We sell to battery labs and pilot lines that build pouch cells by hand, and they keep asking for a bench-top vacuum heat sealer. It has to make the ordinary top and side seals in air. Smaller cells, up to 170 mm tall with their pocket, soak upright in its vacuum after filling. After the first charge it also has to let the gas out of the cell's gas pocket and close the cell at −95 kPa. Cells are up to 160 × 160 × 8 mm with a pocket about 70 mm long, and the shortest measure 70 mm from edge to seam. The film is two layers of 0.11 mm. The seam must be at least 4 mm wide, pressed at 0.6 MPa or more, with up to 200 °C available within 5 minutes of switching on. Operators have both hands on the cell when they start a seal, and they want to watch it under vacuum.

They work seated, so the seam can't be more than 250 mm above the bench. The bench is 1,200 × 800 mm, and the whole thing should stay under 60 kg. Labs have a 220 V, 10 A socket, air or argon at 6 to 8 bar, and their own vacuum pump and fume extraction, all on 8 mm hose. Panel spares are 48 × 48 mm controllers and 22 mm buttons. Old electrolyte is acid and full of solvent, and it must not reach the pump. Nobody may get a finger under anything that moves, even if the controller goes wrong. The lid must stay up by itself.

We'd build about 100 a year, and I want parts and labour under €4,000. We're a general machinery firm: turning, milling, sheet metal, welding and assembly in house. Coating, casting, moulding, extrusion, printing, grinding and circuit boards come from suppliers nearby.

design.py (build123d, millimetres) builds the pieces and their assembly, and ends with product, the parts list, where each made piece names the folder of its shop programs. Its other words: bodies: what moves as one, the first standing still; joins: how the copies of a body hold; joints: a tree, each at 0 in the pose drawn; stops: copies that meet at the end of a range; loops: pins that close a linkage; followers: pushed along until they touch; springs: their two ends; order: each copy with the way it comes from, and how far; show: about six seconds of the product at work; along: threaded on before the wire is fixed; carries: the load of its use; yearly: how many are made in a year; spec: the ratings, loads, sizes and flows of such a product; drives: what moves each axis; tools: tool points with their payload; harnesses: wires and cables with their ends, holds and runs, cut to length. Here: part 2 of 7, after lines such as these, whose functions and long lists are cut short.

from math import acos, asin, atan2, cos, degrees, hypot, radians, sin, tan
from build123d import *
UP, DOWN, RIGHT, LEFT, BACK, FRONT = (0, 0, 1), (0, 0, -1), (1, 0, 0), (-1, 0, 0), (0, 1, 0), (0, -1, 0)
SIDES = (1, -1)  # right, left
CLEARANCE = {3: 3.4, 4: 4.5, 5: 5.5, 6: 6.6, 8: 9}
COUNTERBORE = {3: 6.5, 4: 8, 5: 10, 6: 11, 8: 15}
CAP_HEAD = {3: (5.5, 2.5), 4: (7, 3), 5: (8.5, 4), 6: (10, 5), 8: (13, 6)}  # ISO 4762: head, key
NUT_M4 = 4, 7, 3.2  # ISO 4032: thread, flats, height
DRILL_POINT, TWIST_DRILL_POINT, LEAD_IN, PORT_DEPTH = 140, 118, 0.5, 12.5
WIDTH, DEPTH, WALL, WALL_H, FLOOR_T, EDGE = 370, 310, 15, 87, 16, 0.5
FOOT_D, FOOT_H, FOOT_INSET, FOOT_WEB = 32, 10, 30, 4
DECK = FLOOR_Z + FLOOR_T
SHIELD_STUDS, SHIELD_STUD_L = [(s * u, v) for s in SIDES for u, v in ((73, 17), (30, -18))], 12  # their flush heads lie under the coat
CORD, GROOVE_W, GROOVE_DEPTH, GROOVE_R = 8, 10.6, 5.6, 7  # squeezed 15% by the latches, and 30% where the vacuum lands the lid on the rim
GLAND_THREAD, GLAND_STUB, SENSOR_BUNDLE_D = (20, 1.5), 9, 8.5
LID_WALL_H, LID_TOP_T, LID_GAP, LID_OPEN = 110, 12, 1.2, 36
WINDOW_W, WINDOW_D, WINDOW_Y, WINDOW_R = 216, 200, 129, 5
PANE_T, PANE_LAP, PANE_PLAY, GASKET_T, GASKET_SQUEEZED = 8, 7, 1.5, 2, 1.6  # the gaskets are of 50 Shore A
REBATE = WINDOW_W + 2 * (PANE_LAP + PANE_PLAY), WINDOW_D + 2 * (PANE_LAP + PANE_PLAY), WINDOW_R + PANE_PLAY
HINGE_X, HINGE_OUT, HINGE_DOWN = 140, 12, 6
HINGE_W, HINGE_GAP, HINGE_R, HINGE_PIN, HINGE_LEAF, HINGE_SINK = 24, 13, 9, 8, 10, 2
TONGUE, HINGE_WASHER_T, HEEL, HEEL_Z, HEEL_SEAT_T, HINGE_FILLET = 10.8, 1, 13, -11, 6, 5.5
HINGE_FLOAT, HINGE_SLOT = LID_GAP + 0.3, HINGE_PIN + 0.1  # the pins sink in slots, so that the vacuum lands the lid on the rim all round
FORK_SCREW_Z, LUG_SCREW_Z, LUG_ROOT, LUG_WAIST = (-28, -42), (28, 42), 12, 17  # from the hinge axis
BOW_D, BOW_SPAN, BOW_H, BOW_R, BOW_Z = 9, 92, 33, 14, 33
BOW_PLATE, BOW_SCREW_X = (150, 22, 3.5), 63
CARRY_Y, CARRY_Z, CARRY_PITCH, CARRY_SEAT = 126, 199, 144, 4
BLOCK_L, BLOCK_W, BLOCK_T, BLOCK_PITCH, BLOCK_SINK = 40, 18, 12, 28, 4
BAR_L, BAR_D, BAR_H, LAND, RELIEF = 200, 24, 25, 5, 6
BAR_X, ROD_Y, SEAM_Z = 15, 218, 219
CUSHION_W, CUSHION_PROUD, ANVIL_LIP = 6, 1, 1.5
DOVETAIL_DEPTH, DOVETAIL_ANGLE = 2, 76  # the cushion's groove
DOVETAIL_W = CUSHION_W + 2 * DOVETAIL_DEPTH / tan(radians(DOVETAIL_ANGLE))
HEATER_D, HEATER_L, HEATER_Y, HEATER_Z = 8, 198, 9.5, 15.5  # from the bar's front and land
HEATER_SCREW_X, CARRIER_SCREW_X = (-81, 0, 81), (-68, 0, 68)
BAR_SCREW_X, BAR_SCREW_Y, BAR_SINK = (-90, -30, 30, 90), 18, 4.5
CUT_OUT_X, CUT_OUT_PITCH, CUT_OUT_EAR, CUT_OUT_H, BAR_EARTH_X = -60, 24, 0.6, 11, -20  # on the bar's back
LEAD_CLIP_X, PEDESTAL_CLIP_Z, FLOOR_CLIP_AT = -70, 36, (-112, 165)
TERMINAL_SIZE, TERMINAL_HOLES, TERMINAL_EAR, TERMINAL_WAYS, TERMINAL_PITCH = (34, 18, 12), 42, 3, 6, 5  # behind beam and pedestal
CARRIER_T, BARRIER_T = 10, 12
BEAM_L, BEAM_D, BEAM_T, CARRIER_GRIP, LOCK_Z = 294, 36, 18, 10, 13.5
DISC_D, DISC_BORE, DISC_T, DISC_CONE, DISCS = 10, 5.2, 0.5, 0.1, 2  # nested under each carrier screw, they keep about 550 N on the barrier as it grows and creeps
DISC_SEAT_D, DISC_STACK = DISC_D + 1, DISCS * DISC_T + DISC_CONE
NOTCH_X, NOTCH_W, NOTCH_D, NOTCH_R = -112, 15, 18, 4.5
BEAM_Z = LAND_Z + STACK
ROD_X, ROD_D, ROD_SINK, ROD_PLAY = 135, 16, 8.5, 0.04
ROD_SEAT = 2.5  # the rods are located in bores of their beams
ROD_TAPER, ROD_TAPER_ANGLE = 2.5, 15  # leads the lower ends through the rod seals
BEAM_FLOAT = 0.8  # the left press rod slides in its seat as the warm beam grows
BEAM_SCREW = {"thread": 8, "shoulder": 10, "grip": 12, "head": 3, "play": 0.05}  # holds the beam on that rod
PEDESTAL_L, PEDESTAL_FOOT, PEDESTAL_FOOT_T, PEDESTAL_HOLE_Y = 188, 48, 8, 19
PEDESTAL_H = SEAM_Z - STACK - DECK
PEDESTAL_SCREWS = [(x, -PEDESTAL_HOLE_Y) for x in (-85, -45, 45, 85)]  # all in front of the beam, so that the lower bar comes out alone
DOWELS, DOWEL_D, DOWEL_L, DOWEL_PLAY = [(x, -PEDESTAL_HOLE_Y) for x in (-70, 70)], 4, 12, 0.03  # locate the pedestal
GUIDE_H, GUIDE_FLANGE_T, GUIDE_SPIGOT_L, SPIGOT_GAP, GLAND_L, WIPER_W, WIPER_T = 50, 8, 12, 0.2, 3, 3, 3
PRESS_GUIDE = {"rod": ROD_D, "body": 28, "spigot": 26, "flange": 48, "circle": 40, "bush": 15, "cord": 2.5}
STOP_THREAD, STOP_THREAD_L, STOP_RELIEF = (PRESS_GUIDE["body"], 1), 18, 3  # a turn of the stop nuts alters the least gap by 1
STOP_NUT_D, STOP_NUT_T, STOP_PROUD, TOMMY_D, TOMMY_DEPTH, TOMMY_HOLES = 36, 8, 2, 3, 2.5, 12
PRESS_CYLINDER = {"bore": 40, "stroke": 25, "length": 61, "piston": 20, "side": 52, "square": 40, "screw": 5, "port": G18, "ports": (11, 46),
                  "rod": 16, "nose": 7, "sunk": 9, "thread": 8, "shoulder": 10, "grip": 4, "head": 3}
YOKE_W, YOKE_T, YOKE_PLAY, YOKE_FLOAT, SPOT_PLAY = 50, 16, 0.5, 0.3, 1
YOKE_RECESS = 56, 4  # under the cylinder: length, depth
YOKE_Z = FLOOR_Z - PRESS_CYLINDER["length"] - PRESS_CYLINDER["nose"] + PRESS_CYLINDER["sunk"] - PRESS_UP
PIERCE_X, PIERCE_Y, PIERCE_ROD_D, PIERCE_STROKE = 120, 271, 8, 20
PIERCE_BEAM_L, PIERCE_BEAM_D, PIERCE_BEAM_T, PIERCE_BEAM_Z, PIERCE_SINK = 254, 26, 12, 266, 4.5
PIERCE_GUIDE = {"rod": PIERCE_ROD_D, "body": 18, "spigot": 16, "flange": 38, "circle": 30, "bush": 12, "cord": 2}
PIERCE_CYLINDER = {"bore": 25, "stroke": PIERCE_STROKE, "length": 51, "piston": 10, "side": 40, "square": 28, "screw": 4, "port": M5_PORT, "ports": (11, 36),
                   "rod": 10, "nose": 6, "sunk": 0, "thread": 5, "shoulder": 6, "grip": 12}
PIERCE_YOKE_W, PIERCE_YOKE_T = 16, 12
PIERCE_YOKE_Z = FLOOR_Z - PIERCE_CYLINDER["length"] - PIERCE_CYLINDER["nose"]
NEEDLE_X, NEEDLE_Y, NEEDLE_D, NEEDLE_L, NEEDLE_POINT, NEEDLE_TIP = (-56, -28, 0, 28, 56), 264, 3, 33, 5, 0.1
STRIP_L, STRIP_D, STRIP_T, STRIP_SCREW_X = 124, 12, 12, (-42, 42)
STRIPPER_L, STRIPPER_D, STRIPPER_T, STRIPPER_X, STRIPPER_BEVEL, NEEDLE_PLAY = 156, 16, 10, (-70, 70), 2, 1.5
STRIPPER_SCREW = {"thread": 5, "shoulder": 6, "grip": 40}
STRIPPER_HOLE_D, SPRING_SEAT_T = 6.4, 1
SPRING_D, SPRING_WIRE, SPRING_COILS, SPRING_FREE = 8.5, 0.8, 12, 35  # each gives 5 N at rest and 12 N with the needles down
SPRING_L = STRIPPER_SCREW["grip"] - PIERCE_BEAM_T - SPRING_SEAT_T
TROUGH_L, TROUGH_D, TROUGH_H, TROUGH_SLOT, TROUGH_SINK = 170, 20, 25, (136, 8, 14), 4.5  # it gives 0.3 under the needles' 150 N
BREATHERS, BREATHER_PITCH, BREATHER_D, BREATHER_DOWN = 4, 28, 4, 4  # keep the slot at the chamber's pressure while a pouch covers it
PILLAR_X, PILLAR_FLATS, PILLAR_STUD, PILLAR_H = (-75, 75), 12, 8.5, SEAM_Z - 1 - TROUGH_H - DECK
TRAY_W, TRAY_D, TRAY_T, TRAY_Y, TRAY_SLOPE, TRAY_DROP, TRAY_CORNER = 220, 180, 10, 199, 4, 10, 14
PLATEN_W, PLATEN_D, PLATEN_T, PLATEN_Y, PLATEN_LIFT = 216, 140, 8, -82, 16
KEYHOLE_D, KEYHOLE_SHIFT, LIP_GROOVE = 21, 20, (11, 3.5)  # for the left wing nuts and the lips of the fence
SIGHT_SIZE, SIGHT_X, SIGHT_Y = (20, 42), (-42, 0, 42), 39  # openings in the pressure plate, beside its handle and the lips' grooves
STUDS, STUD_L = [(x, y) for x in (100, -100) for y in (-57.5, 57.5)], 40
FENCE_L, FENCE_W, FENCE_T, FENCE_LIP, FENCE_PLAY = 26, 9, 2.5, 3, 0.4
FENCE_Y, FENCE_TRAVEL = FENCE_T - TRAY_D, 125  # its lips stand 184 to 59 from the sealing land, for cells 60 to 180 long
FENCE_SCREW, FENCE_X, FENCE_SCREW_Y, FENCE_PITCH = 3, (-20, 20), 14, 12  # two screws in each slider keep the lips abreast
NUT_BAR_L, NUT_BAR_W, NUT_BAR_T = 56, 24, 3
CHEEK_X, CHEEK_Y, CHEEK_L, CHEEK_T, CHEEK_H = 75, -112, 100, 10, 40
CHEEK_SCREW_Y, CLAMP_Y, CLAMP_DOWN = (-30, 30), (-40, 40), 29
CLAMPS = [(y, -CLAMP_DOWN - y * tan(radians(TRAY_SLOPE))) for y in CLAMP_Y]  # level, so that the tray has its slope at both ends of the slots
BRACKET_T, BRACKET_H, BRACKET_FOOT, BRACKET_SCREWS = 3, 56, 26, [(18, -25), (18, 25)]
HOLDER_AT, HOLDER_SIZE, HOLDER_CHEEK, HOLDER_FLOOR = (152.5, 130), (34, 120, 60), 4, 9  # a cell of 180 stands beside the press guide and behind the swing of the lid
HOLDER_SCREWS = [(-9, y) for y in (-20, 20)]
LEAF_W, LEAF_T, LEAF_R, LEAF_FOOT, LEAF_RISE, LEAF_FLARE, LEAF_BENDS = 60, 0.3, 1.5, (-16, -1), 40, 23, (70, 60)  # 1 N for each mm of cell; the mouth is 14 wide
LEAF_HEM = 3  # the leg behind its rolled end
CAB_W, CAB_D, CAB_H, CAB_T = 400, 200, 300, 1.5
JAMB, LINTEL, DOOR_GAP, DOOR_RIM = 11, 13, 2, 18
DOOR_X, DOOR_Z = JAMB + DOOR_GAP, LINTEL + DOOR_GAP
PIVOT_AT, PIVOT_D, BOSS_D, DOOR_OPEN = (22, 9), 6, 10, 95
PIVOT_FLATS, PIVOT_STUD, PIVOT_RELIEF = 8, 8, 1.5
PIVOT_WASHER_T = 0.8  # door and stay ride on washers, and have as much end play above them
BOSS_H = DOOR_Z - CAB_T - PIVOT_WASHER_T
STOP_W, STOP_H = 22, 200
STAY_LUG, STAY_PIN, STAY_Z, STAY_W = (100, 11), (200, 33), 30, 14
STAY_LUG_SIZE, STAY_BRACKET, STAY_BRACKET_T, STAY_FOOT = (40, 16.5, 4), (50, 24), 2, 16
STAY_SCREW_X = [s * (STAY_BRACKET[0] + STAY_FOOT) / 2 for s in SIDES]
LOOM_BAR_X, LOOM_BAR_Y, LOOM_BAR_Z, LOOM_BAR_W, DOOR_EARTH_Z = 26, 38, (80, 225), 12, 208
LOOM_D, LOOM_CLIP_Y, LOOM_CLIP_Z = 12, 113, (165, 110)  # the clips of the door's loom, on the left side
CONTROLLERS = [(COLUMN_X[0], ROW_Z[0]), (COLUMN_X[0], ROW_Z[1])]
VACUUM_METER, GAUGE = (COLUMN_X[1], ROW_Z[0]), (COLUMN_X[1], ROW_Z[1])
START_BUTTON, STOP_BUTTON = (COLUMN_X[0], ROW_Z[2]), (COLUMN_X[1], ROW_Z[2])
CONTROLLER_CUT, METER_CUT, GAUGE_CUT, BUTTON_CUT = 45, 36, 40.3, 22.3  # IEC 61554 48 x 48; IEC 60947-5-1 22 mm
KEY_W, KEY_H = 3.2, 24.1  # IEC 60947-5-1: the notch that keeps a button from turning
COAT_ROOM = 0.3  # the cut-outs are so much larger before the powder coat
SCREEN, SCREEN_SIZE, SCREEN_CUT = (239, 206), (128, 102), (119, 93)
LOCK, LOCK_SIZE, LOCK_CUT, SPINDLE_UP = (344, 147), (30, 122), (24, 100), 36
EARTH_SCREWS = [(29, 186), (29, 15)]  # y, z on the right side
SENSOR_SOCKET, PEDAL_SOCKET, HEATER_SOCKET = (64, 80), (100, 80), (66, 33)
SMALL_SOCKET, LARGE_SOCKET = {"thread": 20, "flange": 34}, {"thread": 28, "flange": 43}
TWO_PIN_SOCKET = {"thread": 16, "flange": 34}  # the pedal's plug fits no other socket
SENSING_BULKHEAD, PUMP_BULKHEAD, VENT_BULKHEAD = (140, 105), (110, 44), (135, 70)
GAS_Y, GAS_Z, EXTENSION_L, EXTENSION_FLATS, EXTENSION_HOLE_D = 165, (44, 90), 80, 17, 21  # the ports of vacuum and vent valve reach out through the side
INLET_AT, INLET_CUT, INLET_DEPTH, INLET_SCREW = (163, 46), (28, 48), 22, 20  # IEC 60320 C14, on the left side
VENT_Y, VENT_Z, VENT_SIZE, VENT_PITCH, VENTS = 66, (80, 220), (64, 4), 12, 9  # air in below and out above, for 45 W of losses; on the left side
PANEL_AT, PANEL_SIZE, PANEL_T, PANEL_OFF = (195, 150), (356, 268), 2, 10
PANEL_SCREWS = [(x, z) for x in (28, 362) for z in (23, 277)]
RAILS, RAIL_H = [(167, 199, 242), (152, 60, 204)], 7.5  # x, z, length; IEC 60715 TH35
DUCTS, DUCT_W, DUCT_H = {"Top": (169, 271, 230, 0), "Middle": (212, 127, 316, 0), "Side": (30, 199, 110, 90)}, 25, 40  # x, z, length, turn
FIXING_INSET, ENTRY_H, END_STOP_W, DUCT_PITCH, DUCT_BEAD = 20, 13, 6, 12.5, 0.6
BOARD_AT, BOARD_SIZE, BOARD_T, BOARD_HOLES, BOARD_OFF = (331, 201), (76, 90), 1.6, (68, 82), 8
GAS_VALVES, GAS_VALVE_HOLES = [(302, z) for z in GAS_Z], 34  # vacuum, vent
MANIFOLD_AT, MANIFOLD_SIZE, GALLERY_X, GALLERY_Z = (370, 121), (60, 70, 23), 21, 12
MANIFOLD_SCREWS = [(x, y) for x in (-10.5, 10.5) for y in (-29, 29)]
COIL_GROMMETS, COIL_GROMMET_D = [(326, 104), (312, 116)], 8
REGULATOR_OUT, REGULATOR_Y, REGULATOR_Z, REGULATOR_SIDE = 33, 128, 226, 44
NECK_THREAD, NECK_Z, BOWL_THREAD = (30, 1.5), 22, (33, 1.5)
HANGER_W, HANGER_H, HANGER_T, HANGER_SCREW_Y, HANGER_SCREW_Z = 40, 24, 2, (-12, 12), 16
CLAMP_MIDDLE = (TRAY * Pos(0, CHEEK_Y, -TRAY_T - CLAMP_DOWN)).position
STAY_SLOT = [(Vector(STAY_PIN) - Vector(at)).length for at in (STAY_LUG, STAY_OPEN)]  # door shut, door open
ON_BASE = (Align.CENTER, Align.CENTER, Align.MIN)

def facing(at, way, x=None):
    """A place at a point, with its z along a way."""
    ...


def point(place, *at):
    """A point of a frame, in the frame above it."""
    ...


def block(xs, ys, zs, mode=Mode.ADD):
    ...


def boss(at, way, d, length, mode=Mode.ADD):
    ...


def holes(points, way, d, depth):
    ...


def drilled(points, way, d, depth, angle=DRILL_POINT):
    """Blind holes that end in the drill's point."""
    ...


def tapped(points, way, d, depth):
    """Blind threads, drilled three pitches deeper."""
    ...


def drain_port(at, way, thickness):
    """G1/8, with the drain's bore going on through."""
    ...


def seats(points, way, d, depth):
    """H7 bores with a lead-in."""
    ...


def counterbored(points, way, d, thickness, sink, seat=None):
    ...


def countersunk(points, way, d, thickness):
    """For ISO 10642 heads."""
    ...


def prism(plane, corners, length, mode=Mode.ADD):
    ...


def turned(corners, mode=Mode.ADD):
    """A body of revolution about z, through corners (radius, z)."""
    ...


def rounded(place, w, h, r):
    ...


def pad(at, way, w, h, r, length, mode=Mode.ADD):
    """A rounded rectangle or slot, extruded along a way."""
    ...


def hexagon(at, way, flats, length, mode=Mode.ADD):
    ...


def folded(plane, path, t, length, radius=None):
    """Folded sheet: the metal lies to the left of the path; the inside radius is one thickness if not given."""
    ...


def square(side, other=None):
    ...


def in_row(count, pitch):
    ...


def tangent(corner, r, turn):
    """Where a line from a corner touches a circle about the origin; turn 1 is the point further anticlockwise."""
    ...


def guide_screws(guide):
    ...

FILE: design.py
def make_window_gasket():
    with BuildPart() as part:
        pad((0, 0, 0), UP, *REBATE, GASKET_T)
        pad((0, 0, 0), UP, WINDOW_W + 1, WINDOW_D + 1, WINDOW_R, GASKET_T, Mode.SUBTRACT)
    return part.part


def make_hinge_fork():
    """The hinge axis is x, where gas springs and seal hold the pin up; the floor between the cheeks is the lid's stop."""
    wall, leaf, low, seat = -HINGE_OUT, HINGE_LEAF - HINGE_OUT, FORK_SCREW_Z[1] - 8, HEEL_Z - HEEL_SEAT_T
    heel, top = (HEEL, HEEL_Z), (wall, HINGE_DOWN - 1)
    with BuildPart() as part:
        prism(Plane.YZ.offset(-HINGE_W / 2), [(wall, low), (leaf, low), (leaf, seat, HINGE_FILLET), (HEEL, seat), heel,
                                              tangent(heel, HINGE_R, 1), tangent(top, HINGE_R, -1), top], HINGE_W)
        boss((-HINGE_W / 2, 0, 0), RIGHT, 2 * HINGE_R, HINGE_W)
        block((-HINGE_GAP / 2, HINGE_GAP / 2), (wall, HEEL), (HEEL_Z, HINGE_R + 1), Mode.SUBTRACT)
        pad((-HINGE_W / 2, 0, -HINGE_FLOAT / 2), RIGHT, HINGE_SLOT, HINGE_PIN + HINGE_FLOAT, HINGE_SLOT / 2, HINGE_W, Mode.SUBTRACT)
        counterbored([(0, leaf, z) for z in FORK_SCREW_Z], FRONT, 5, HINGE_LEAF, HINGE_SINK)
    return part.part


def make_hinge_lug():
    """Its heel meets the fork before the gas springs run out."""
    wall, leaf, root, top = -HINGE_OUT, HINGE_LEAF - HINGE_OUT, LUG_ROOT, LUG_SCREW_Z[1] + 8
    heel = [tuple(Vector(y, HEEL_Z).rotate(Axis.Z, LID_OPEN))[:2] for y in (3, HEEL)]
    knee = (wall, HINGE_R + 1)
    with BuildPart() as part:
        prism(Plane.YZ.offset(-HINGE_W / 2), [(leaf, top), (wall, top), knee, tangent(knee, HINGE_R, 1), tangent(heel[0], HINGE_R, -1), *heel,
                                              (leaf, LUG_WAIST, HINGE_FILLET)], HINGE_W)
        boss((-HINGE_W / 2, 0, 0), RIGHT, 2 * HINGE_R, HINGE_W)
        for s in SIDES:
            block((s * TONGUE / 2, s * HINGE_W / 2), (wall, 2 * HINGE_R), (-2 * HINGE_R, root), Mode.SUBTRACT)
        for s in SIDES:  # for an ISO 3547 bush
            seats([(s * TONGUE / 2, 0, 0)], (-s, 0, 0), HINGE_PIN + 2, TONGUE)
        counterbored([(0, leaf, z) for z in LUG_SCREW_Z], FRONT, 5, HINGE_LEAF, HINGE_SINK)
    return part.part


def make_hinge_pin():
    r, groove = (HINGE_PIN - ROD_PLAY) / 2, HINGE_W + 0.2
    with BuildPart() as part:  # with a groove for a DIN 6799 clip of 6
        turned([(0, -2), (5.6, -2), (6, -1.6), (6, 0), (r, 0), (r, groove), (3, groove), (3, groove + 0.75), (r, groove + 0.75),
                (r, groove + 2.3), (r - 0.5, groove + 2.8), (0, groove + 2.8)])
    return part.part


def make_strut_block():
    with BuildPart() as part:
        Box(BLOCK_L, BLOCK_W, BLOCK_T, align=ON_BASE)
        holes([(0, 0, 0)], UP, 8, BLOCK_T)  # M8, for the ball stud
        counterbored([(s * BLOCK_PITCH / 2, 0, BLOCK_T) for s in SIDES], DOWN, 4, BLOCK_T, BLOCK_SINK)
    return part.part


# ---------------------------------------------------------------- Sealing head

def bar_holes(front, side):
    """For heater, sensors and screws; side -1 is the bar that is fitted upside down."""
    holes([(-BAR_L / 2, HEATER_Y, HEATER_Z)], RIGHT, HEATER_D, BAR_L)  # H7, for the cartridge heater
    holes([(x, front, HEATER_Z) for x in HEATER_SCREW_X], BACK, 3, HEATER_Y - front)
    tapped([(x, BAR_SCREW_Y, BAR_H) for x in BAR_SCREW_X], DOWN, 4, 8)
    tapped([(0, BAR_D, HEATER_Z)], FRONT, 6, 5.5)  # thermocouple
    tapped([(side * x, BAR_D, HEATER_Z) for x in (BAR_EARTH_X, *[CUT_OUT_X + s * CUT_OUT_PITCH / 2 for s in SIDES])], FRONT, 3, 6.5)  # earth and cut-out


def make_sealing_bar():
    """The origin is the middle of the land's front edge."""
    with BuildPart() as part:
        prism(Plane.YZ.offset(-BAR_L / 2), [(0, 0), (LAND, 0), (LAND + RELIEF, RELIEF), (BAR_D, RELIEF), (BAR_D, BAR_H), (0, BAR_H)], BAR_L)
        bar_holes(0, 1)
    return part.part


def make_anvil_bar():
    """Its dovetail groove carries the cushion opposite the sealing bar's land."""
    front, rear = (LAND / 2 - s * (CUSHION_W / 2 + ANVIL_LIP) for s in SIDES)
    with BuildPart() as part:
        prism(Plane.YZ.offset(-BAR_L / 2), [(front, CUSHION_PROUD), (rear, CUSHION_PROUD), (rear + RELIEF - CUSHION_PROUD, RELIEF), (BAR_D, RELIEF),
                                            (BAR_D, BAR_H), (front, BAR_H)], BAR_L)
        add(make_cushion(), mode=Mode.SUBTRACT)
        bar_holes(front, -1)
    return part.part


def cushion_section():
    half = [(CUSHION_W / 2, 0), (CUSHION_W / 2, CUSHION_PROUD), (DOVETAIL_W / 2, CUSHION_PROUD + DOVETAIL_DEPTH)]
    return [(LAND / 2 + s * y, z) for s in SIDES for y, z in half[::s]]


def make_cushion():
    """Evens out the pressure along the seam and over the cell's tabs; a wearing part, thumbed into its groove."""
    with BuildPart() as part:
        prism(Plane.YZ.offset(-BAR_L / 2), cushion_section(), BAR_L)
    return part.part


def make_bar_carrier():
    with BuildPart() as part:
        block((-BAR_L / 2, BAR_L / 2), (0, BAR_D), (0, CARRIER_T))
        counterbored([(x, BAR_SCREW_Y, CARRIER_T) for x in BAR_SCREW_X], DOWN, 4, CARRIER_T, BAR_SINK)
        holes([(x, BAR_D / 2, 0) for x in CARRIER_SCREW_X], UP, 5, CARRIER_T)
    return part.part


def make_heat_barrier():
    with BuildPart() as part:
        block((-BAR_L / 2, BAR_L / 2), (0, BAR_D), (0, BARRIER_T))
        holes([(x, BAR_D / 2, 0) for x in CARRIER_SCREW_X], UP, CLEARANCE[5], BARRIER_T)
    return part.part


def make_beam():
    front = -BAR_D / 2
    with BuildPart() as part:
        block((-BEAM_L / 2, BEAM_L / 2), (front, front + BEAM_D), (0, BEAM_T))
        pad((NOTCH_X, front, 0), UP, NOTCH_W, 2 * NOTCH_D, NOTCH_R, BEAM_T, Mode.SUBTRACT)  # opens over the heater's leads
        upright = part.edges().filter_by(Axis.Z).group_by(Axis.Y)
        chamfer(upright[0] + upright[-1], 1)
        chamfer(part.edges().group_by(Axis.Z)[0] + part.edges().group_by(Axis.Z)[-1], EDGE)
        counterbored([(ROD_X, 0, BEAM_T)], DOWN, 8, BEAM_T, ROD_SINK)
        seats([(ROD_X, 0, 0)], UP, ROD_D, ROD_SEAT)
        pad((-ROD_X, 0, 0), UP, ROD_D + BEAM_FLOAT, ROD_D, ROD_D / 2, ROD_SEAT, Mode.SUBTRACT)
        holes([(-ROD_X, 0, 0)], UP, BEAM_SCREW["shoulder"] + BEAM_FLOAT, BEAM_T)
        holes([(-ROD_X, 0, ROD_SEAT + BEAM_SCREW["grip"] - BEAM_SCREW["play"])], UP, 2 * BEAM_SCREW["thread"] + SPOT_PLAY, BEAM_T)
        counterbored([(BAR_X + x, 0, BEAM_T) for x in CARRIER_SCREW_X], DOWN, 5, BEAM_T, BEAM_T - CARRIER_GRIP, DISC_SEAT_D)
        holes([(BAR_X + x, front, LOCK_Z) for x in CARRIER_SCREW_X], BACK, 4, BAR_D / 2)  # set screws lock the bar's screws
        tapped([(LEAD_CLIP_X, front + BEAM_D, BEAM_T / 2)], FRONT, 4, 9)  # lead clip
        tapped([(BAR_X + s * TERMINAL_HOLES / 2, front + BEAM_D, BEAM_T / 2) for s in SIDES], FRONT, 3, 7)
    return part.part


def make_pedestal():
    with BuildPart() as part:
        Box(PEDESTAL_L, PEDESTAL_FOOT, PEDESTAL_FOOT_T, align=ON_BASE)
        Box(PEDESTAL_L, BAR_D, PEDESTAL_H, align=ON_BASE)
        holes([(x, y, 0) for x, y in PEDESTAL_SCREWS], UP, CLEARANCE[5], PEDESTAL_FOOT_T)
        seats([(x, y, 0) for x, y in DOWELS], UP, DOWEL_D + DOWEL_PLAY, PEDESTAL_FOOT_T)
        counterbored([(x, 0, 0) for x in CARRIER_SCREW_X], UP, 5, PEDESTAL_H, PEDESTAL_H - CARRIER_GRIP, DISC_SEAT_D)
        tapped([(LEAD_CLIP_X - BAR_X, BAR_D / 2, PEDESTAL_CLIP_Z)], FRONT, 4, 9)
        tapped([(s * TERMINAL_HOLES / 2, BAR_D / 2, PEDESTAL_CLIP_Z) for s in SIDES], FRONT, 3, 7)
    return part.part


def guide_rod(d, length, screw, depth):
    """The lower end is thinner than the bore of the squeezed rod seal."""
    r, edge = (d - ROD_PLAY) / 2, d / 16
    with BuildPart() as part:
        turned([(0, 0), (r - ROD_TAPER * tan(radians(ROD_TAPER_ANGLE)), 0), (r, ROD_TAPER), (r, length - edge), (r - edge / 2, length), (0, length)])
        tapped([(0, 0, 0)], UP, screw, depth)
        tapped([(0, 0, length)], DOWN, screw, depth)
    return part.part


def make_press_rod():
    return guide_rod(ROD_D, BEAM_Z + ROD_SEAT - YOKE_Z, 8, 16)


def make_piercer_rod():
    return guide_rod(PIERCE_ROD_D, PIERCE_BEAM_Z + ROD_SEAT - PIERCE_YOKE_Z, 4, 12.5)


def guide_housing(guide, neck=()):
    """One bore takes both bushes; the rod seal lies in the spigot's end, against the lower bush, and the wiper at the top."""
    bore, gland = guide["rod"] / 2 + 1, guide["rod"] / 2 + 0.8 * guide["cord"]  # H7, for ISO 3547 bushes
    body, flange, spigot, end = guide["body"] / 2, guide["flange"] / 2, (guide["spigot"] - ROD_PLAY) / 2, -GUIDE_SPIGOT_L
    recess, seat = guide["rod"] / 2 + WIPER_W, GUIDE_H - WIPER_T
    with BuildPart() as part:
        turned([(bore, end + GLAND_L), (gland, end + GLAND_L), (gland, end + LEAD_IN), (gland + 0.25, end), (spigot - LEAD_IN, end), (spigot, end + LEAD_IN),
                (spigot, 0), (flange, 0), (flange, GUIDE_FLANGE_T - EDGE), (flange - EDGE, GUIDE_FLANGE_T), (body, GUIDE_FLANGE_T), *neck,
                (body, GUIDE_H - EDGE), (body - EDGE, GUIDE_H), (recess + 0.25, GUIDE_H), (recess, GUIDE_H - LEAD_IN), (recess, seat),
                (bore + LEAD_IN, seat), (bore, seat - LEAD_IN)])
        holes([(x, y, 0) for x, y in guide_screws(guide)], UP, CLEARANCE[4], GUIDE_FLANGE_T)
    return part.part


def make_press_guide():
    """Its top is threaded for the stop nuts, down to a relief."""
    crest, end = STOP_THREAD[0] / 2, GUIDE_H - STOP_THREAD_L
    root = crest - 0.8 * STOP_THREAD[1]
    return guide_housing(PRESS_GUIDE, [(crest, end - STOP_RELIEF), (root, end - STOP_RELIEF), (root, end), (crest, end)])


def make_stop_nut():
    """The upper one takes the collar, and the lower one locks it; both are turned with short tommy bars."""
    bore, r = STOP_THREAD[0] / 2, STOP_NUT_D / 2
    with BuildPart() as part:
        turned([(bore, 0), (r - EDGE, 0), (r, EDGE), (r, STOP_NUT_T - EDGE), (r - EDGE, STOP_NUT_T), (bore, STOP_NUT_T)])
        with PolarLocations(r, TOMMY_HOLES):
            drilled([(0, 0, STOP_NUT_T / 2)], LEFT, TOMMY_D, TOMMY_DEPTH, TWIST_DRILL_POINT)
    return part.part


def make_piercer_guide():
    return guide_housing(PIERCE_GUIDE)


def yoke(rod_x, piston_x, w, t, screw, sink, cylinder):
    """It floats between the piston rod's end and the shoulder screw's head, so that the cylinder takes no side load."""
    end = rod_x + COUNTERBORE[screw] / 2 + 4
    with BuildPart() as part:
        block((-end, end), (-w / 2, w / 2), (-t, 0))
        counterbored([(s * rod_x, 0, -t) for s in SIDES], UP, screw, t, sink)
        holes([(piston_x, 0, -t)], UP, cylinder["shoulder"] + YOKE_PLAY, t)
        holes([(piston_x, 0, -t)], UP, 2 * cylinder["thread"] + SPOT_PLAY, t - cylinder["sunk"] - cylinder["grip"] + YOKE_FLOAT)
        if cylinder["sunk"]:
            holes([(piston_x, 0, 0)], DOWN, cylinder["rod"] + SPOT_PLAY, cylinder["sunk"])
    return part.part


def make_press_yoke():
    """The piston pushes under the middle of the bars, so that the seam is pressed evenly."""
    length, depth = YOKE_RECESS
    with BuildPart() as part:
        add(yoke(ROD_X, BAR_X, YOKE_W, YOKE_T, 8, ROD_SINK, PRESS_CYLINDER))
        block((BAR_X - length / 2, BAR_X + length / 2), (-YOKE_W / 2, YOKE_W / 2), (-depth, 0), Mode.SUBTRACT)
    return part.part


def make_piercer_yoke():
    return yoke(PIERCE_X, 0, PIERCE_YOKE_W, PIERCE_YOKE_T, 4, PIERCE_SINK, PIERCE_CYLINDER)


# ---------------------------------------------------------------- Piercer

def make_piercer_beam():
    """The stripper's screws have play in it, so that the two can't bind."""
    screws = [(s * PIERCE_X, 0) for s in SIDES] + [(BAR_X + x, NEEDLE_Y - PIERCE_Y) for x in STRIP_SCREW_X]
    with BuildPart() as part:
        Box(PIERCE_BEAM_L, PIERCE_BEAM_D, PIERCE_BEAM_T, align=ON_BASE)
        chamfer(part.edges().filter_by(Axis.Z), 1)
        counterbored([(x, y, PIERCE_BEAM_T) for x, y in screws], DOWN, 4, PIERCE_BEAM_T, PIERCE_SINK)
        seats([(s * PIERCE_X, 0, 0) for s in SIDES], UP, PIERCE_ROD_D, ROD_SEAT)
        holes([(BAR_X + x, NEEDLE_Y - PIERCE_Y, 0) for x in STRIPPER_X], UP, STRIPPER_HOLE_D, PIERCE_BEAM_T)
    return part.part


def make_needle_strip():
    with BuildPart() as part:
        Box(STRIP_L, STRIP_D, STRIP_T, align=ON_BASE)
        holes([(x, 0, 0) for x in NEEDLE_X], UP, NEEDLE_D, STRIP_T)
        holes([(x, STRIP_D / 2, STRIP_T / 2) for x in NEEDLE_X], FRONT, 4, STRIP_D)  # set screws
        holes([(x, 0, 0) for x in STRIP_SCREW_X], UP, 4, STRIP_T)
    return part.part


def make_needle():
    r = (NEEDLE_D - ROD_PLAY) / 2
    with BuildPart() as part:
        turned([(0, -NEEDLE_L), (NEEDLE_TIP, -NEEDLE_L), (r, NEEDLE_POINT - NEEDLE_L), (r, 0), (0, 0)])
    return part.part


def make_stripper():
    """Covers the needles' points, holds the gas pocket down, and strips it off them as they rise."""
    with BuildPart() as part:
        block((-STRIPPER_L / 2, STRIPPER_L / 2), (-STRIPPER_D / 2, STRIPPER_D / 2), (-STRIPPER_T, 0))
        chamfer(part.edges().filter_by(Axis.X).group_by(Axis.Z)[0], STRIPPER_BEVEL)
        holes([(x, 0, 0) for x in NEEDLE_X], DOWN, NEEDLE_D + NEEDLE_PLAY, STRIPPER_T)
        holes([(x, 0, 0) for x in STRIPPER_X], DOWN, STRIPPER_SCREW["thread"], STRIPPER_T)
    return part.part


def make_stripper_spring():
    return ring(SPRING_D - 2 * SPRING_WIRE, SPRING_D, SPRING_L)  # the room that its coils take


def make_trough():
    """The needles' die. What leaves the pierced pocket runs down its drain, and each pump-down draws the rest after it into the trap."""
    length, w, depth = TROUGH_SLOT
    with BuildPart() as part:
        Box(TROUGH_L, TROUGH_D, TROUGH_H, align=ON_BASE)
        chamfer(part.edges().filter_by(Axis.X).group_by(Axis.Z)[-1].sort_by(Axis.Y)[0], 3)  # leads the gas pocket on
        pad((0, 0, TROUGH_H), DOWN, length, w, w / 2, depth, Mode.SUBTRACT)
        counterbored([(x, 0, TROUGH_H) for x in PILLAR_X], DOWN, 4, TROUGH_H, TROUGH_SINK)
        holes([(x, TROUGH_D / 2, TROUGH_H - BREATHER_DOWN) for x in in_row(BREATHERS, BREATHER_PITCH)], FRONT, BREATHER_D, TROUGH_D / 2)
        drain_port((0, 0, 0), UP, TROUGH_H)
    return part.part


def make_trough_pillar():
    with BuildPart() as part:
        turned([(0, -PILLAR_STUD), (2.3, -PILLAR_STUD), (3, 0.7 - PILLAR_STUD), (3, -2), (2.3, -2), (2.3, 0), (0, 0)])
        hexagon((0, 0, 0), UP, PILLAR_FLATS, PILLAR_H)
        tapped([(0, 0, PILLAR_H)], DOWN, 4, 12)
    return part.part


# ---------------------------------------------------------------- Tray

def make_tray():
    half, slot = [(TRAY_W / 2, -TRAY_D), (TRAY_W / 2, -TRAY_CORNER), (TRAY_W / 2 - TRAY_CORNER, 0)], CLEARANCE[FENCE_SCREW]
    with BuildPart() as part:
        prism(Plane.XY.offset(-TRAY_T), [(s * x, y, 3) for s in SIDES for x, y in half[::s]], TRAY_T)
        holes([(x, PLATEN_Y + y, 0) for x, y in STUDS], DOWN, 4, TRAY_T)
        countersunk([(s * CHEEK_X, CHEEK_Y + y, 0) for s in SIDES for y in CHEEK_SCREW_Y], DOWN, 4, TRAY_T)
        for x in FENCE_X:
            block([x + s * (FENCE_W + FENCE_PLAY) / 2 for s in SIDES], (-TRAY_D, 0), (-FENCE_T, 0), Mode.SUBTRACT)
            pad((x, FENCE_Y + FENCE_SCREW_Y + FENCE_TRAVEL / 2, 0), DOWN, slot, FENCE_TRAVEL + FENCE_PITCH + FENCE_SCREW, slot / 2, TRAY_T, Mode.SUBTRACT)
    return part.part


def make_cell_fence():
    """Lies flush in a groove of the tray; the cell slides down against its lip, which sets the place of the seam."""
    with BuildPart() as part:
        prism(Plane.YZ.offset(-FENCE_W / 2), [(-FENCE_T, -FENCE_T), (FENCE_L, -FENCE_T), (FENCE_L, 0), (0, 0), (0, FENCE_LIP), (-FENCE_T, FENCE_LIP)], FENCE_W)
        countersunk([(0, FENCE_SCREW_Y + y, 0) for y in in_row(2, FENCE_PITCH)], DOWN, FENCE_SCREW, FENCE_T)
    return part.part


def make_nut_bar():
    """The fence's screws draw it up against the tray."""
    with BuildPart() as part:
        pad((0, 0, 0), UP, NUT_BAR_L, NUT_BAR_W, 3, NUT_BAR_T)
        holes([(x, y, 0) for x in FENCE_X for y in in_row(2, FENCE_PITCH)], UP, FENCE_SCREW, NUT_BAR_T)
    return part.part


def make_tray_cheek():
    with BuildPart() as part:
        block((-CHEEK_T / 2, CHEEK_T / 2), (-CHEEK_L / 2, CHEEK_L / 2), (-CHEEK_H, 0))
        tapped([(0, y, 0) for y in CHEEK_SCREW_Y], DOWN, 4, 12)
        holes([(-CHEEK_T / 2, *at) for at in CLAMPS], RIGHT, 5, CHEEK_T)
    return part.part


def make_tray_bracket():
    with BuildPart() as part:
        folded(Plane.XZ.offset(-CHEEK_L / 2), [(0, BRACKET_H), (0, 0), (BRACKET_FOOT, 0)], BRACKET_T, CHEEK_L, radius=4)
        for y in CLAMP_Y:
            pad((0, y / cos(radians(TRAY_SLOPE)), CLAMP_MIDDLE.Z - DECK - TRAY_DROP / 2), RIGHT, CLEARANCE[5], TRAY_DROP + 5, 3, BRACKET_T, Mode.SUBTRACT)
        holes([(x, y, 0) for x, y in BRACKET_SCREWS], UP, CLEARANCE[5], BRACKET_T)
    return part.part


def make_pressure_plate():
    """With its wing nuts slack it is pushed to the left and lifted off, so that a thick cell is laid in from above."""
    slot, (groove, depth) = CLEARANCE[4], LIP_GROOVE
    with BuildPart() as part:
        pad((0, 0, 0), UP, PLATEN_W, PLATEN_D, 2, PLATEN_T)
        for x, y in [(x, s * SIGHT_Y) for x in SIGHT_X for s in SIDES]:  # the cell is watched through these
            pad((x, y, 0), UP, *SIGHT_SIZE, 5, PLATEN_T, Mode.SUBTRACT)
        chamfer(part.edges().group_by(Axis.Z)[0], EDGE)  # toward the film
        for x, y in STUDS:
            pad((x + KEYHOLE_SHIFT / 2, y, 0), UP, KEYHOLE_SHIFT + slot, slot, slot / 2, PLATEN_T, Mode.SUBTRACT)
        holes([(x + KEYHOLE_SHIFT, y, 0) for x, y in STUDS if x < 0], UP, KEYHOLE_D, PLATEN_T)
        for x in FENCE_X:
            block((x - groove / 2, x + groove / 2), (-PLATEN_D / 2, PLATEN_D / 2), (0, depth), Mode.SUBTRACT)
        holes([(s * BOW_SCREW_X, 0, 0) for s in SIDES], UP, 5, PLATEN_T)
    return part.part


def make_soak_holder():
    """A filled cell stands upright against its cheek, clear of the lid's wall."""
    w, length, height = HOLDER_SIZE
    with BuildPart() as part:
        Box(*HOLDER_SIZE, align=ON_BASE)
        block((-w / 2, w / 2 - HOLDER_CHEEK), (-length / 2, length / 2), (HOLDER_FLOOR, height), Mode.SUBTRACT)
        chamfer(part.edges().filter_by(Axis.Y).group_by(Axis.Z)[-1].sort_by(Axis.X)[0], 2)
        holes([(*at, 0) for at in HOLDER_SCREWS], UP, CLEARANCE[4], HOLDER_FLOOR)
    return part.part


def make_holder_spring():
    """Presses a cell of any thickness against the holder's cheek; its flare leads the cell in, and its end is rolled back, so that no edge meets the film."""
    lean, flare = radians(LEAF_BENDS[0]), radians(sum(LEAF_BENDS))
    nose = LEAF_FOOT[1] + LEAF_RISE / tan(lean), LEAF_RISE
    tip = nose[0] + LEAF_FLARE * cos(flare), nose[1] + LEAF_FLARE * sin(flare)
    side, outside = Plane.XZ.offset(-LEAF_W / 2), LEAF_R + LEAF_T
    with BuildSketch() as hem:
        Circle(outside)
        Circle(LEAF_R, mode=Mode.SUBTRACT)
        split(bisect_by=Plane.YZ)
        with Locations((0, outside)):
            Rectangle(LEAF_HEM, LEAF_T, align=Align.MAX)
    with BuildPart() as part:
        folded(side, [*[(x, 0) for x in LEAF_FOOT], nose, tip], LEAF_T, LEAF_W, LEAF_R)
        extrude(side * Pos(tip) * Rot(0, 0, sum(LEAF_BENDS)) * Pos(0, outside) * hem.sketch, LEAF_W, dir=side.z_dir)
        holes([(*at, 0) for at in HOLDER_SCREWS], UP, CLEARANCE[4], LEAF_T)
    return part.part


# ---------------------------------------------------------------- Cabinet

def make_cabinet_shell():
    """Back, sides and door jambs."""
    right = [(at, CLEARANCE[4]) for at in EARTH_SCREWS]
    right += [(SENSOR_SOCKET, SMALL_SOCKET["thread"] + 0.5), (PEDAL_SOCKET, TWO_PIN_SOCKET["thread"] + 0.5), (HEATER_SOCKET, LARGE_SOCKET["thread"] + 0.5)]
    right += [((GAS_Y, z), EXTENSION_HOLE_D) for z in GAS_Z] + [(SENSING_BULKHEAD, 14.5), (PUMP_BULKHEAD, 16.5), (VENT_BULKHEAD, 16.5), ((REGULATOR_Y, REGULATOR_Z), 16)]
    right += [((REGULATOR_Y + y, REGULATOR_Z + NECK_Z + HANGER_SCREW_Z), 5.4) for y in HANGER_SCREW_Y]  # M4 clinch nuts
    with BuildPart() as part:
        folded(Plane.XY.offset(CAB_T), [(CAB_W - JAMB, 0), (CAB_W, 0), (CAB_W, CAB_D), (0, CAB_D), (0, 0), (JAMB, 0)], CAB_T, CAB_H - 2 * CAB_T)
        for at, d in right:
            holes([(CAB_W, *at)], LEFT, d, CAB_T)
        pad((0, *INLET_AT), RIGHT, *INLET_CUT, 1, CAB_T, Mode.SUBTRACT)
        holes([(0, INLET_AT[0] + s * INLET_SCREW, INLET_AT[1]) for s in SIDES], RIGHT, CLEARANCE[4], CAB_T)
        holes([(0, LOOM_CLIP_Y, z) for z in LOOM_CLIP_Z], RIGHT, CLEARANCE[4], CAB_T)
        for z in (middle + up for middle in VENT_Z for up in in_row(VENTS, VENT_PITCH)):
            pad((0, VENT_Y, z), RIGHT, *VENT_SIZE, 2, CAB_T, Mode.SUBTRACT)
        holes([(x, CAB_D, z) for x, z in PANEL_SCREWS], FRONT, 7.1, CAB_T)  # M4 clinch standoffs
    return part.part


def cabinet_cap(inward):
    """Top or bottom, with the door frame's flange; the outer face is z = 0."""
    start, zone = JAMB + 0.2, 2 * CAB_T + 1
    pad((CAB_W / 2, CAB_D / 2, 0), (0, 0, inward), CAB_W, CAB_D, 2 * CAB_T, CAB_T)
    block((start - CAB_T, CAB_W - start + CAB_T), (0, zone), (0, inward * CAB_T), Mode.SUBTRACT)
    folded(Plane.YZ.offset(start), [(0, inward * LINTEL), (0, 0), (zone, 0)][::inward], CAB_T, CAB_W - 2 * start)

def make_cabinet_top():
    with BuildPart() as part:
        cabinet_cap(-1)
        holes([(MANIFOLD_AT[0] + x, MANIFOLD_AT[1] + y, 0) for x, y in MANIFOLD_SCREWS], DOWN, 5.4, CAB_T)  # M4 clinch nuts
        holes([(*at, 0) for at in COIL_GROMMETS], DOWN, COIL_GROMMET_D, CAB_T)
    return part.part


def make_cabinet_bottom():
    with BuildPart() as part:
        cabinet_cap(1)
        holes([(STAY_PIN[0] + x, STAY_PIN[1], 0) for x in STAY_SCREW_X], UP, CLEARANCE[4], CAB_T)
    return part.part


def make_door():
    """A shallow pan; its origin is the cabinet's."""
    x0, x1, z0, z1, bend = DOOR_X, CAB_W - DOOR_X, DOOR_Z, CAB_H - DOOR_Z, 2 * CAB_T
    windows = [(at, (CONTROLLER_CUT, CONTROLLER_CUT)) for at in CONTROLLERS]
    windows += [(VACUUM_METER, (METER_CUT, METER_CUT)), (SCREEN, SCREEN_CUT), (LOCK, LOCK_CUT)]
    windows += [((x, z + KEY_H - BUTTON_CUT / 2 - KEY_W / 2), (KEY_W, KEY_W)) for x, z in (START_BUTTON, STOP_BUTTON)]
    with BuildPart() as part:
        folded(Plane.XY.offset(z0 + bend), [(x0, DOOR_RIM), (x0, 0), (x1, 0), (x1, DOOR_RIM)], CAB_T, z1 - z0 - 2 * bend)
        folded(Plane.YZ.offset(x0 + bend), [(DOOR_RIM, z1), (0, z1), (0, z0), (DOOR_RIM, z0)], CAB_T, x1 - x0 - 2 * bend)
        for (x, z), (w, h) in windows:
            with Locations((x, CAB_T / 2, z)):
                Box(w + COAT_ROOM, CAB_T, h + COAT_ROOM, mode=Mode.SUBTRACT)
        for (x, z), d in ((GAUGE, GAUGE_CUT), (START_BUTTON, BUTTON_CUT), (STOP_BUTTON, BUTTON_CUT)):
            holes([(x, 0, z)], BACK, d + COAT_ROOM, CAB_T)
        holes([(*PIVOT_AT, z0)], UP, PIVOT_D, z1 - z0)
    return part.part


def make_door_stop():
    with BuildPart() as part:
        block((-STOP_W, 0), (0, CAB_T), (-STOP_H / 2, STOP_H / 2))
        fillet(part.edges().filter_by(Axis.Y).group_by(Axis.X)[0], 3)
    return part.part


def make_door_boss():
    with BuildPart() as part:
        Cylinder(BOSS_D / 2, BOSS_H, align=ON_BASE)
        holes([(0, 0, 0)], UP, 4, BOSS_H)
    return part.part


def make_door_pivot():
    r, shoulder = (PIVOT_D - 0.2) / 2, CAB_T + 2 * PIVOT_WASHER_T
    with BuildPart() as part:
        turned([(0, -PIVOT_STUD), (1.5, -PIVOT_STUD), (2, 0.5 - PIVOT_STUD), (2, -PIVOT_RELIEF), (1.5, -PIVOT_RELIEF), (1.5, 0), (r, 0), (r, shoulder), (0, shoulder)])
        hexagon((0, 0, shoulder), UP, PIVOT_FLATS, 3)
    return part.part


def make_door_stay():
    """The end of its slot is the door's open stop."""
    near, far = STAY_SLOT[0] - 4, STAY_SLOT[1] - 0.1
    with BuildPart() as part:
        pad((far / 2 + 1, 0, 0), UP, far + STAY_W + 2, STAY_W, STAY_W / 2, CAB_T)
        holes([(0, 0, 0)], UP, PIVOT_D, CAB_T)
        pad(((near + far) / 2, 0, 0), UP, far - near + PIVOT_D, PIVOT_D, PIVOT_D / 2, CAB_T, Mode.SUBTRACT)
    return part.part


def make_stay_lug():
    w, length, t = STAY_LUG_SIZE
    door = CAB_T - STAY_LUG[1]
    with BuildPart() as part:
        prism(Plane.XY.offset(-t), [(-w / 2, door), (w / 2, door), (w / 2, door + length, 8), (-w / 2, door + length, 8)], t)
        holes([(0, 0, 0)], DOWN, 4, t)
    return part.part


def make_stay_bracket():
    (w, length), low = STAY_BRACKET, CAB_T + STAY_BRACKET_T - STAY_Z
    half = [(w / 2 + STAY_FOOT, low), (w / 2, low), (w / 2, 0)]
    with BuildPart() as part:
        folded(Plane.XZ.offset(-length / 2), [(s * x, z) for s in SIDES for x, z in half[::s]], STAY_BRACKET_T, length)
        holes([(0, 0, 0)], DOWN, 4.1, STAY_BRACKET_T)
        holes([(x, 0, low) for x in STAY_SCREW_X], DOWN, CLEARANCE[4], STAY_BRACKET_T)
    return part.part


def make_loom_bar():
    """Carries the door's wires and its earth screw."""
    low, high = LOOM_BAR_Z
    with BuildPart() as part:
        folded(Plane.YZ.offset(-LOOM_BAR_W / 2), [(CAB_T, low), (LOOM_BAR_Y, low), (LOOM_BAR_Y, high), (CAB_T, high)], CAB_T, LOOM_BAR_W)
        holes([(0, LOOM_BAR_Y, DOOR_EARTH_Z)], FRONT, CLEARANCE[4], CAB_T)
    return part.part


def fixings(length):
    """The screws of a rail or duct."""
    return [s * (length / 2 - FIXING_INSET) for s in SIDES]


def make_mounting_plate():
    """Its origin is the cabinet's, seen from the front."""
    threads = [(x + u, z) for x, z, length in RAILS for u in fixings(length)]
    threads += [point(Pos(x, z) * Rot(0, 0, turn), u, 0, 0)[:2] for x, z, length, turn in DUCTS.values() for u in fixings(length)]
    threads += [(x, z + s * GAS_VALVE_HOLES / 2) for x, z in GAS_VALVES for s in SIDES]
    with BuildPart() as part:
        pad((*PANEL_AT, 0), DOWN, *PANEL_SIZE, 4, PANEL_T)
        holes([(*at, 0) for at in PANEL_SCREWS], DOWN, 5, PANEL_T)
        holes([(*at, 0) for at in threads], DOWN, 4, PANEL_T)
        holes([(BOARD_AT[0] + x, BOARD_AT[1] + z, 0) for x, z in square(*BOARD_HOLES)], DOWN, 4.2, PANEL_T)  # M3 clinch standoffs
    return part.part


def make_relay_board():
    with BuildPart() as part:
        Box(*BOARD_SIZE, BOARD_T, align=ON_BASE)
        holes([(x, y, 0) for x, y in square(*BOARD_HOLES)], UP, 3.2, BOARD_T)
    return part.part


def make_regulator_hanger():
    with BuildPart() as part:
        folded(Plane.XZ.offset(-HANGER_W / 2), [(0, HANGER_H), (0, 0), (REGULATOR_OUT + HANGER_W / 2, 0)], HANGER_T, HANGER_W)
        fillet(part.edges().filter_by(Axis.Z).group_by(Axis.X)[-1], HANGER_W / 2 - 2)
        holes([(REGULATOR_OUT, 0, 0)], UP, NECK_THREAD[0] + 0.5, HANGER_T)
        holes([(0, y, HANGER_SCREW_Z) for y in HANGER_SCREW_Y], RIGHT, CLEARANCE[4], HANGER_T)
    return part.part


# ---------------------------------------------------------------- Standard parts

def cap_screw(d, length):
    head, key = CAP_HEAD[d]
    with BuildPart() as part:
        turned([(0, -length), (0.4 * d, -length), (d / 2, 0.1 * d - length), (d / 2, 0), (head / 2, 0), (head / 2, 0.9 * d), (head / 2 - 0.1 * d, d), (0, d)])
        hexagon((0, 0, d), DOWN, key, 0.55 * d, Mode.SUBTRACT)
    return part.part


def button_screw(d, length):
    with BuildPart() as part:
        turned([(0, -length), (0.4 * d, -length), (d / 2, 0.1 * d - length), (d / 2, 0), (0.95 * d, 0), (0.95 * d, 0.1 * d),
                (0.75 * d, 0.35 * d), (0.4 * d, 0.55 * d), (0, 0.55 * d)])
        hexagon((0, 0, 0.55 * d), DOWN, 0.62 * d, 0.33 * d, Mode.SUBTRACT)
    return part.part


def hex_screw(d, length, flats):
    with BuildPart() as part:
        turned([(0, -length), (0.4 * d, -length), (d / 2, 0.1 * d - length), (d / 2, 0), (0, 0)])
        hexagon((0, 0, 0), UP, flats, 0.7 * d)
    return part.part


def flat_screw(d, length):
    with BuildPart() as part:
        turned([(0, -length), (0.4 * d, -length), (d / 2, 0.1 * d - length), (d / 2, -0.62 * d), (1.12 * d, 0), (0, 0)])
        hexagon((0, 0, 0), DOWN, 0.62 * d, 0.4 * d, Mode.SUBTRACT)
    return part.part


def set_screw(d, length):
    with BuildPart() as part:
        turned([(0, -length), (0.38 * d, -length), (d / 2, 0.12 * d - length), (d / 2, 0), (0, 0)])
        hexagon((0, 0, 0), DOWN, d / 2, d / 2, Mode.SUBTRACT)
    return part.part


def shoulder_screw(size):
    """ISO 7379, or with a low head; the origin is the shoulder's end."""
    d, r, head = size["thread"], size["shoulder"] / 2, -size["grip"]
    top = head - size.get("head", 0.9 * d)
    with BuildPart() as part:
        turned([(0, top), (d, top), (d, head), (r, head), (r, 0), (d / 2, 0), (d / 2, d + 4.5), (0, d + 4.5)])
        hexagon((0, 0, top), UP, r, min(d / 2, head - top), Mode.SUBTRACT)
    return part.part


def nut(d, flats, height):
    with BuildPart() as part:
        hexagon((0, 0, 0), UP, flats, height)
        holes([(0, 0, 0)], UP, d, height)
    return part.part


def make_lock_nut():
    d, flats, height = NUT_M4
    with BuildPart() as part:  # ISO 10511
        hexagon((0, 0, 0), UP, flats, height)
        boss((0, 0, 0), UP, 6.6, 5)
        holes([(0, 0, 0)], UP, d, 5)
    return part.part


def make_clinch_stud():
    with BuildPart() as part:  # its head, which is pressed flush into the sheet, is left out
        turned([(0, 0), (2, 0), (2, SHIELD_STUD_L - 0.5), (1.5, SHIELD_STUD_L), (0, SHIELD_STUD_L)])
    return part.part


def ring(bore, outside, height):
    with BuildPart() as part:
        turned([(bore / 2, 0), (outside / 2, 0), (outside / 2, height), (bore / 2, height)])
    return part.part


def make_disc_spring():
    """As fitted."""
    bore, r = DISC_BORE / 2, DISC_D / 2
    with BuildPart() as part:
        turned([(bore, DISC_CONE), (r, 0), (r, DISC_T), (bore, DISC_CONE + DISC_T)])
    return part.part


def make_dowel():
    with BuildPart() as part:
        Cylinder(DOWEL_D / 2, DOWEL_L, align=ON_BASE)
        chamfer(part.edges(), 0.3)
    return part.part


def clinch_nut(d, shank, body, height):
    with BuildPart() as part:
        turned([(d / 2, -0.9), (shank / 2, -0.9), (shank / 2, 0), (body / 2, 0), (body / 2, height), (d / 2, height)])
    return part.part


def o_ring(bore, cord):
    with BuildPart() as part:
        Torus((bore + cord) / 2, cord / 2)
    return part.part


def wiper(rod):
    """Keeps electrolyte out of the bushes; its lip stands above z = 0."""
    r = (rod - ROD_PLAY) / 2
    with BuildPart() as part:
        turned([(r + 0.5, -WIPER_T), (rod / 2 + WIPER_W, -WIPER_T), (rod / 2 + WIPER_W, 0), (r + 1.2, 0), (r + 0.3, 1), (r, 1), (r, 0.5), (r + 0.5, -0.5)])
    return part.part


def grommet(bore, hole, sheet):
    r, lip = hole / 2, hole / 2 + min(hole / 8, 1.5)
    with BuildPart() as part:
        turned([(bore / 2, 2), (lip, 2, 0.8), (lip, 0), (r, 0), (r, -sheet), (lip, -sheet), (lip, -sheet - 2, 0.8), (bore / 2, -sheet - 2)])
    return part.part


def cable_gland(bore):
    r = GLAND_THREAD[0] / 2
    with BuildPart() as part:
        turned([(bore / 2, -GLAND_STUB), (r, -GLAND_STUB), (r, 7), (11.5, 7), (11.5, 25, 5), (bore / 2, 25)])
        hexagon((0, 0, 0), UP, 24, 4)
        hexagon((0, 0, 7), UP, 24, 10)
    return part.part


def make_e_clip():
    with BuildPart() as part:
        Cylinder(6, 0.7, align=ON_BASE)
        holes([(0, 0, 0)], UP, 6, 0.7)
        block((0, 6), (-2.6, 2.6), (0, 0.7), Mode.SUBTRACT)
    return part.part


def make_wing_nut():
    with BuildPart() as part:
        Cone(4, 3.2, 5.2, align=ON_BASE)
        for s in SIDES:
            prism(Plane.XZ.offset(-0.8), [(s * 2.5, 1.8), (s * 4, 1.8), (s * 10, 7.5, 2), (s * 8.5, 10.4, 1.5), (s * 5.5, 10, 1.5), (s * 2.5, 5)], 1.6)
        holes([(0, 0, 0)], UP, 4, 5.2)
    return part.part


def make_thumb_screw():
    with BuildPart() as part:  # DIN 464 M5 x 12
        turned([(0, -12), (2.5, -12), (2.5, 0), (5, 0), (5, 7.5), (10, 7.5), (10, 11.5), (0, 11.5)])
    return part.part


def make_foot():
    with BuildPart() as part:
        turned([(3.25, 0), (FOOT_D / 2, 0), (FOOT_D / 2 - 0.5, -FOOT_H, 1), (7, -FOOT_H), (7, -FOOT_WEB), (3.25, -FOOT_WEB)])
    return part.part


def make_cabinet_pad():
    with BuildPart() as part:
        turned([(0, 0), (10, 0), (8.4, -3), (0, -3)])
    return part.part


# ---------------------------------------------------------------- Bought hardware of the chamber

def make_rim_seal():
    path = rounded(Pos(), WIDTH - WALL, DEPTH - WALL, GROOVE_R).wire()
    with BuildPart() as part:
        with BuildSketch(Plane(path @ 0, z_dir=path % 0)):
            Circle(CORD / 2)
        sweep(path=path)
    return part.part


def make_pane():
    with BuildPart() as part:
        pad((0, 0, 0), UP, WINDOW_W + 2 * PANE_LAP, WINDOW_D + 2 * PANE_LAP, WINDOW_R, PANE_T)
    return part.part


def make_bow_handle():
    length, w, t = BOW_PLATE
    with BuildPart() as part:
        with BuildLine(Plane.XZ) as bow:
            FilletPolyline((-BOW_SPAN / 2, 0), (-BOW_SPAN / 2, BOW_H), (BOW_SPAN / 2, BOW_H), (BOW_SPAN / 2, 0), radius=BOW_R)
        with BuildSketch(Pos(-BOW_SPAN / 2, 0)):
            Circle(BOW_D / 2)
        sweep(path=bow.wire())
        pad((0, 0, 0), UP, length, w, 3, t)
        countersunk([(s * BOW_SCREW_X, 0, t) for s in SIDES], DOWN, 5, t)
    return part.part


def make_carrying_handle():
    end = CARRY_PITCH / 2
    rows = [(end - 13, 4.5, 9, 23, 2), (end - 40, 28.5, 14, 14, 4), (end - 48, 32, 12, 12, 5.8)]  # along, out, thick, wide, radius
    rows = [(-x, *rest) for x, *rest in rows] + rows[::-1]
    with BuildPart() as part:
        loft([rounded(facing((x, 0, z), RIGHT), w, t, r) for x, z, t, w, r in rows], ruled=True)
        for s in SIDES:
            block((s * (end - 14), s * end), (-11.5, 11.5), (0, 8))
            boss((s * end, 0, 0), UP, 23, 8)
        counterbored([(s * end, 0, 8) for s in SIDES], DOWN, 6, 8, 8 - CARRY_SEAT)
    return part.part
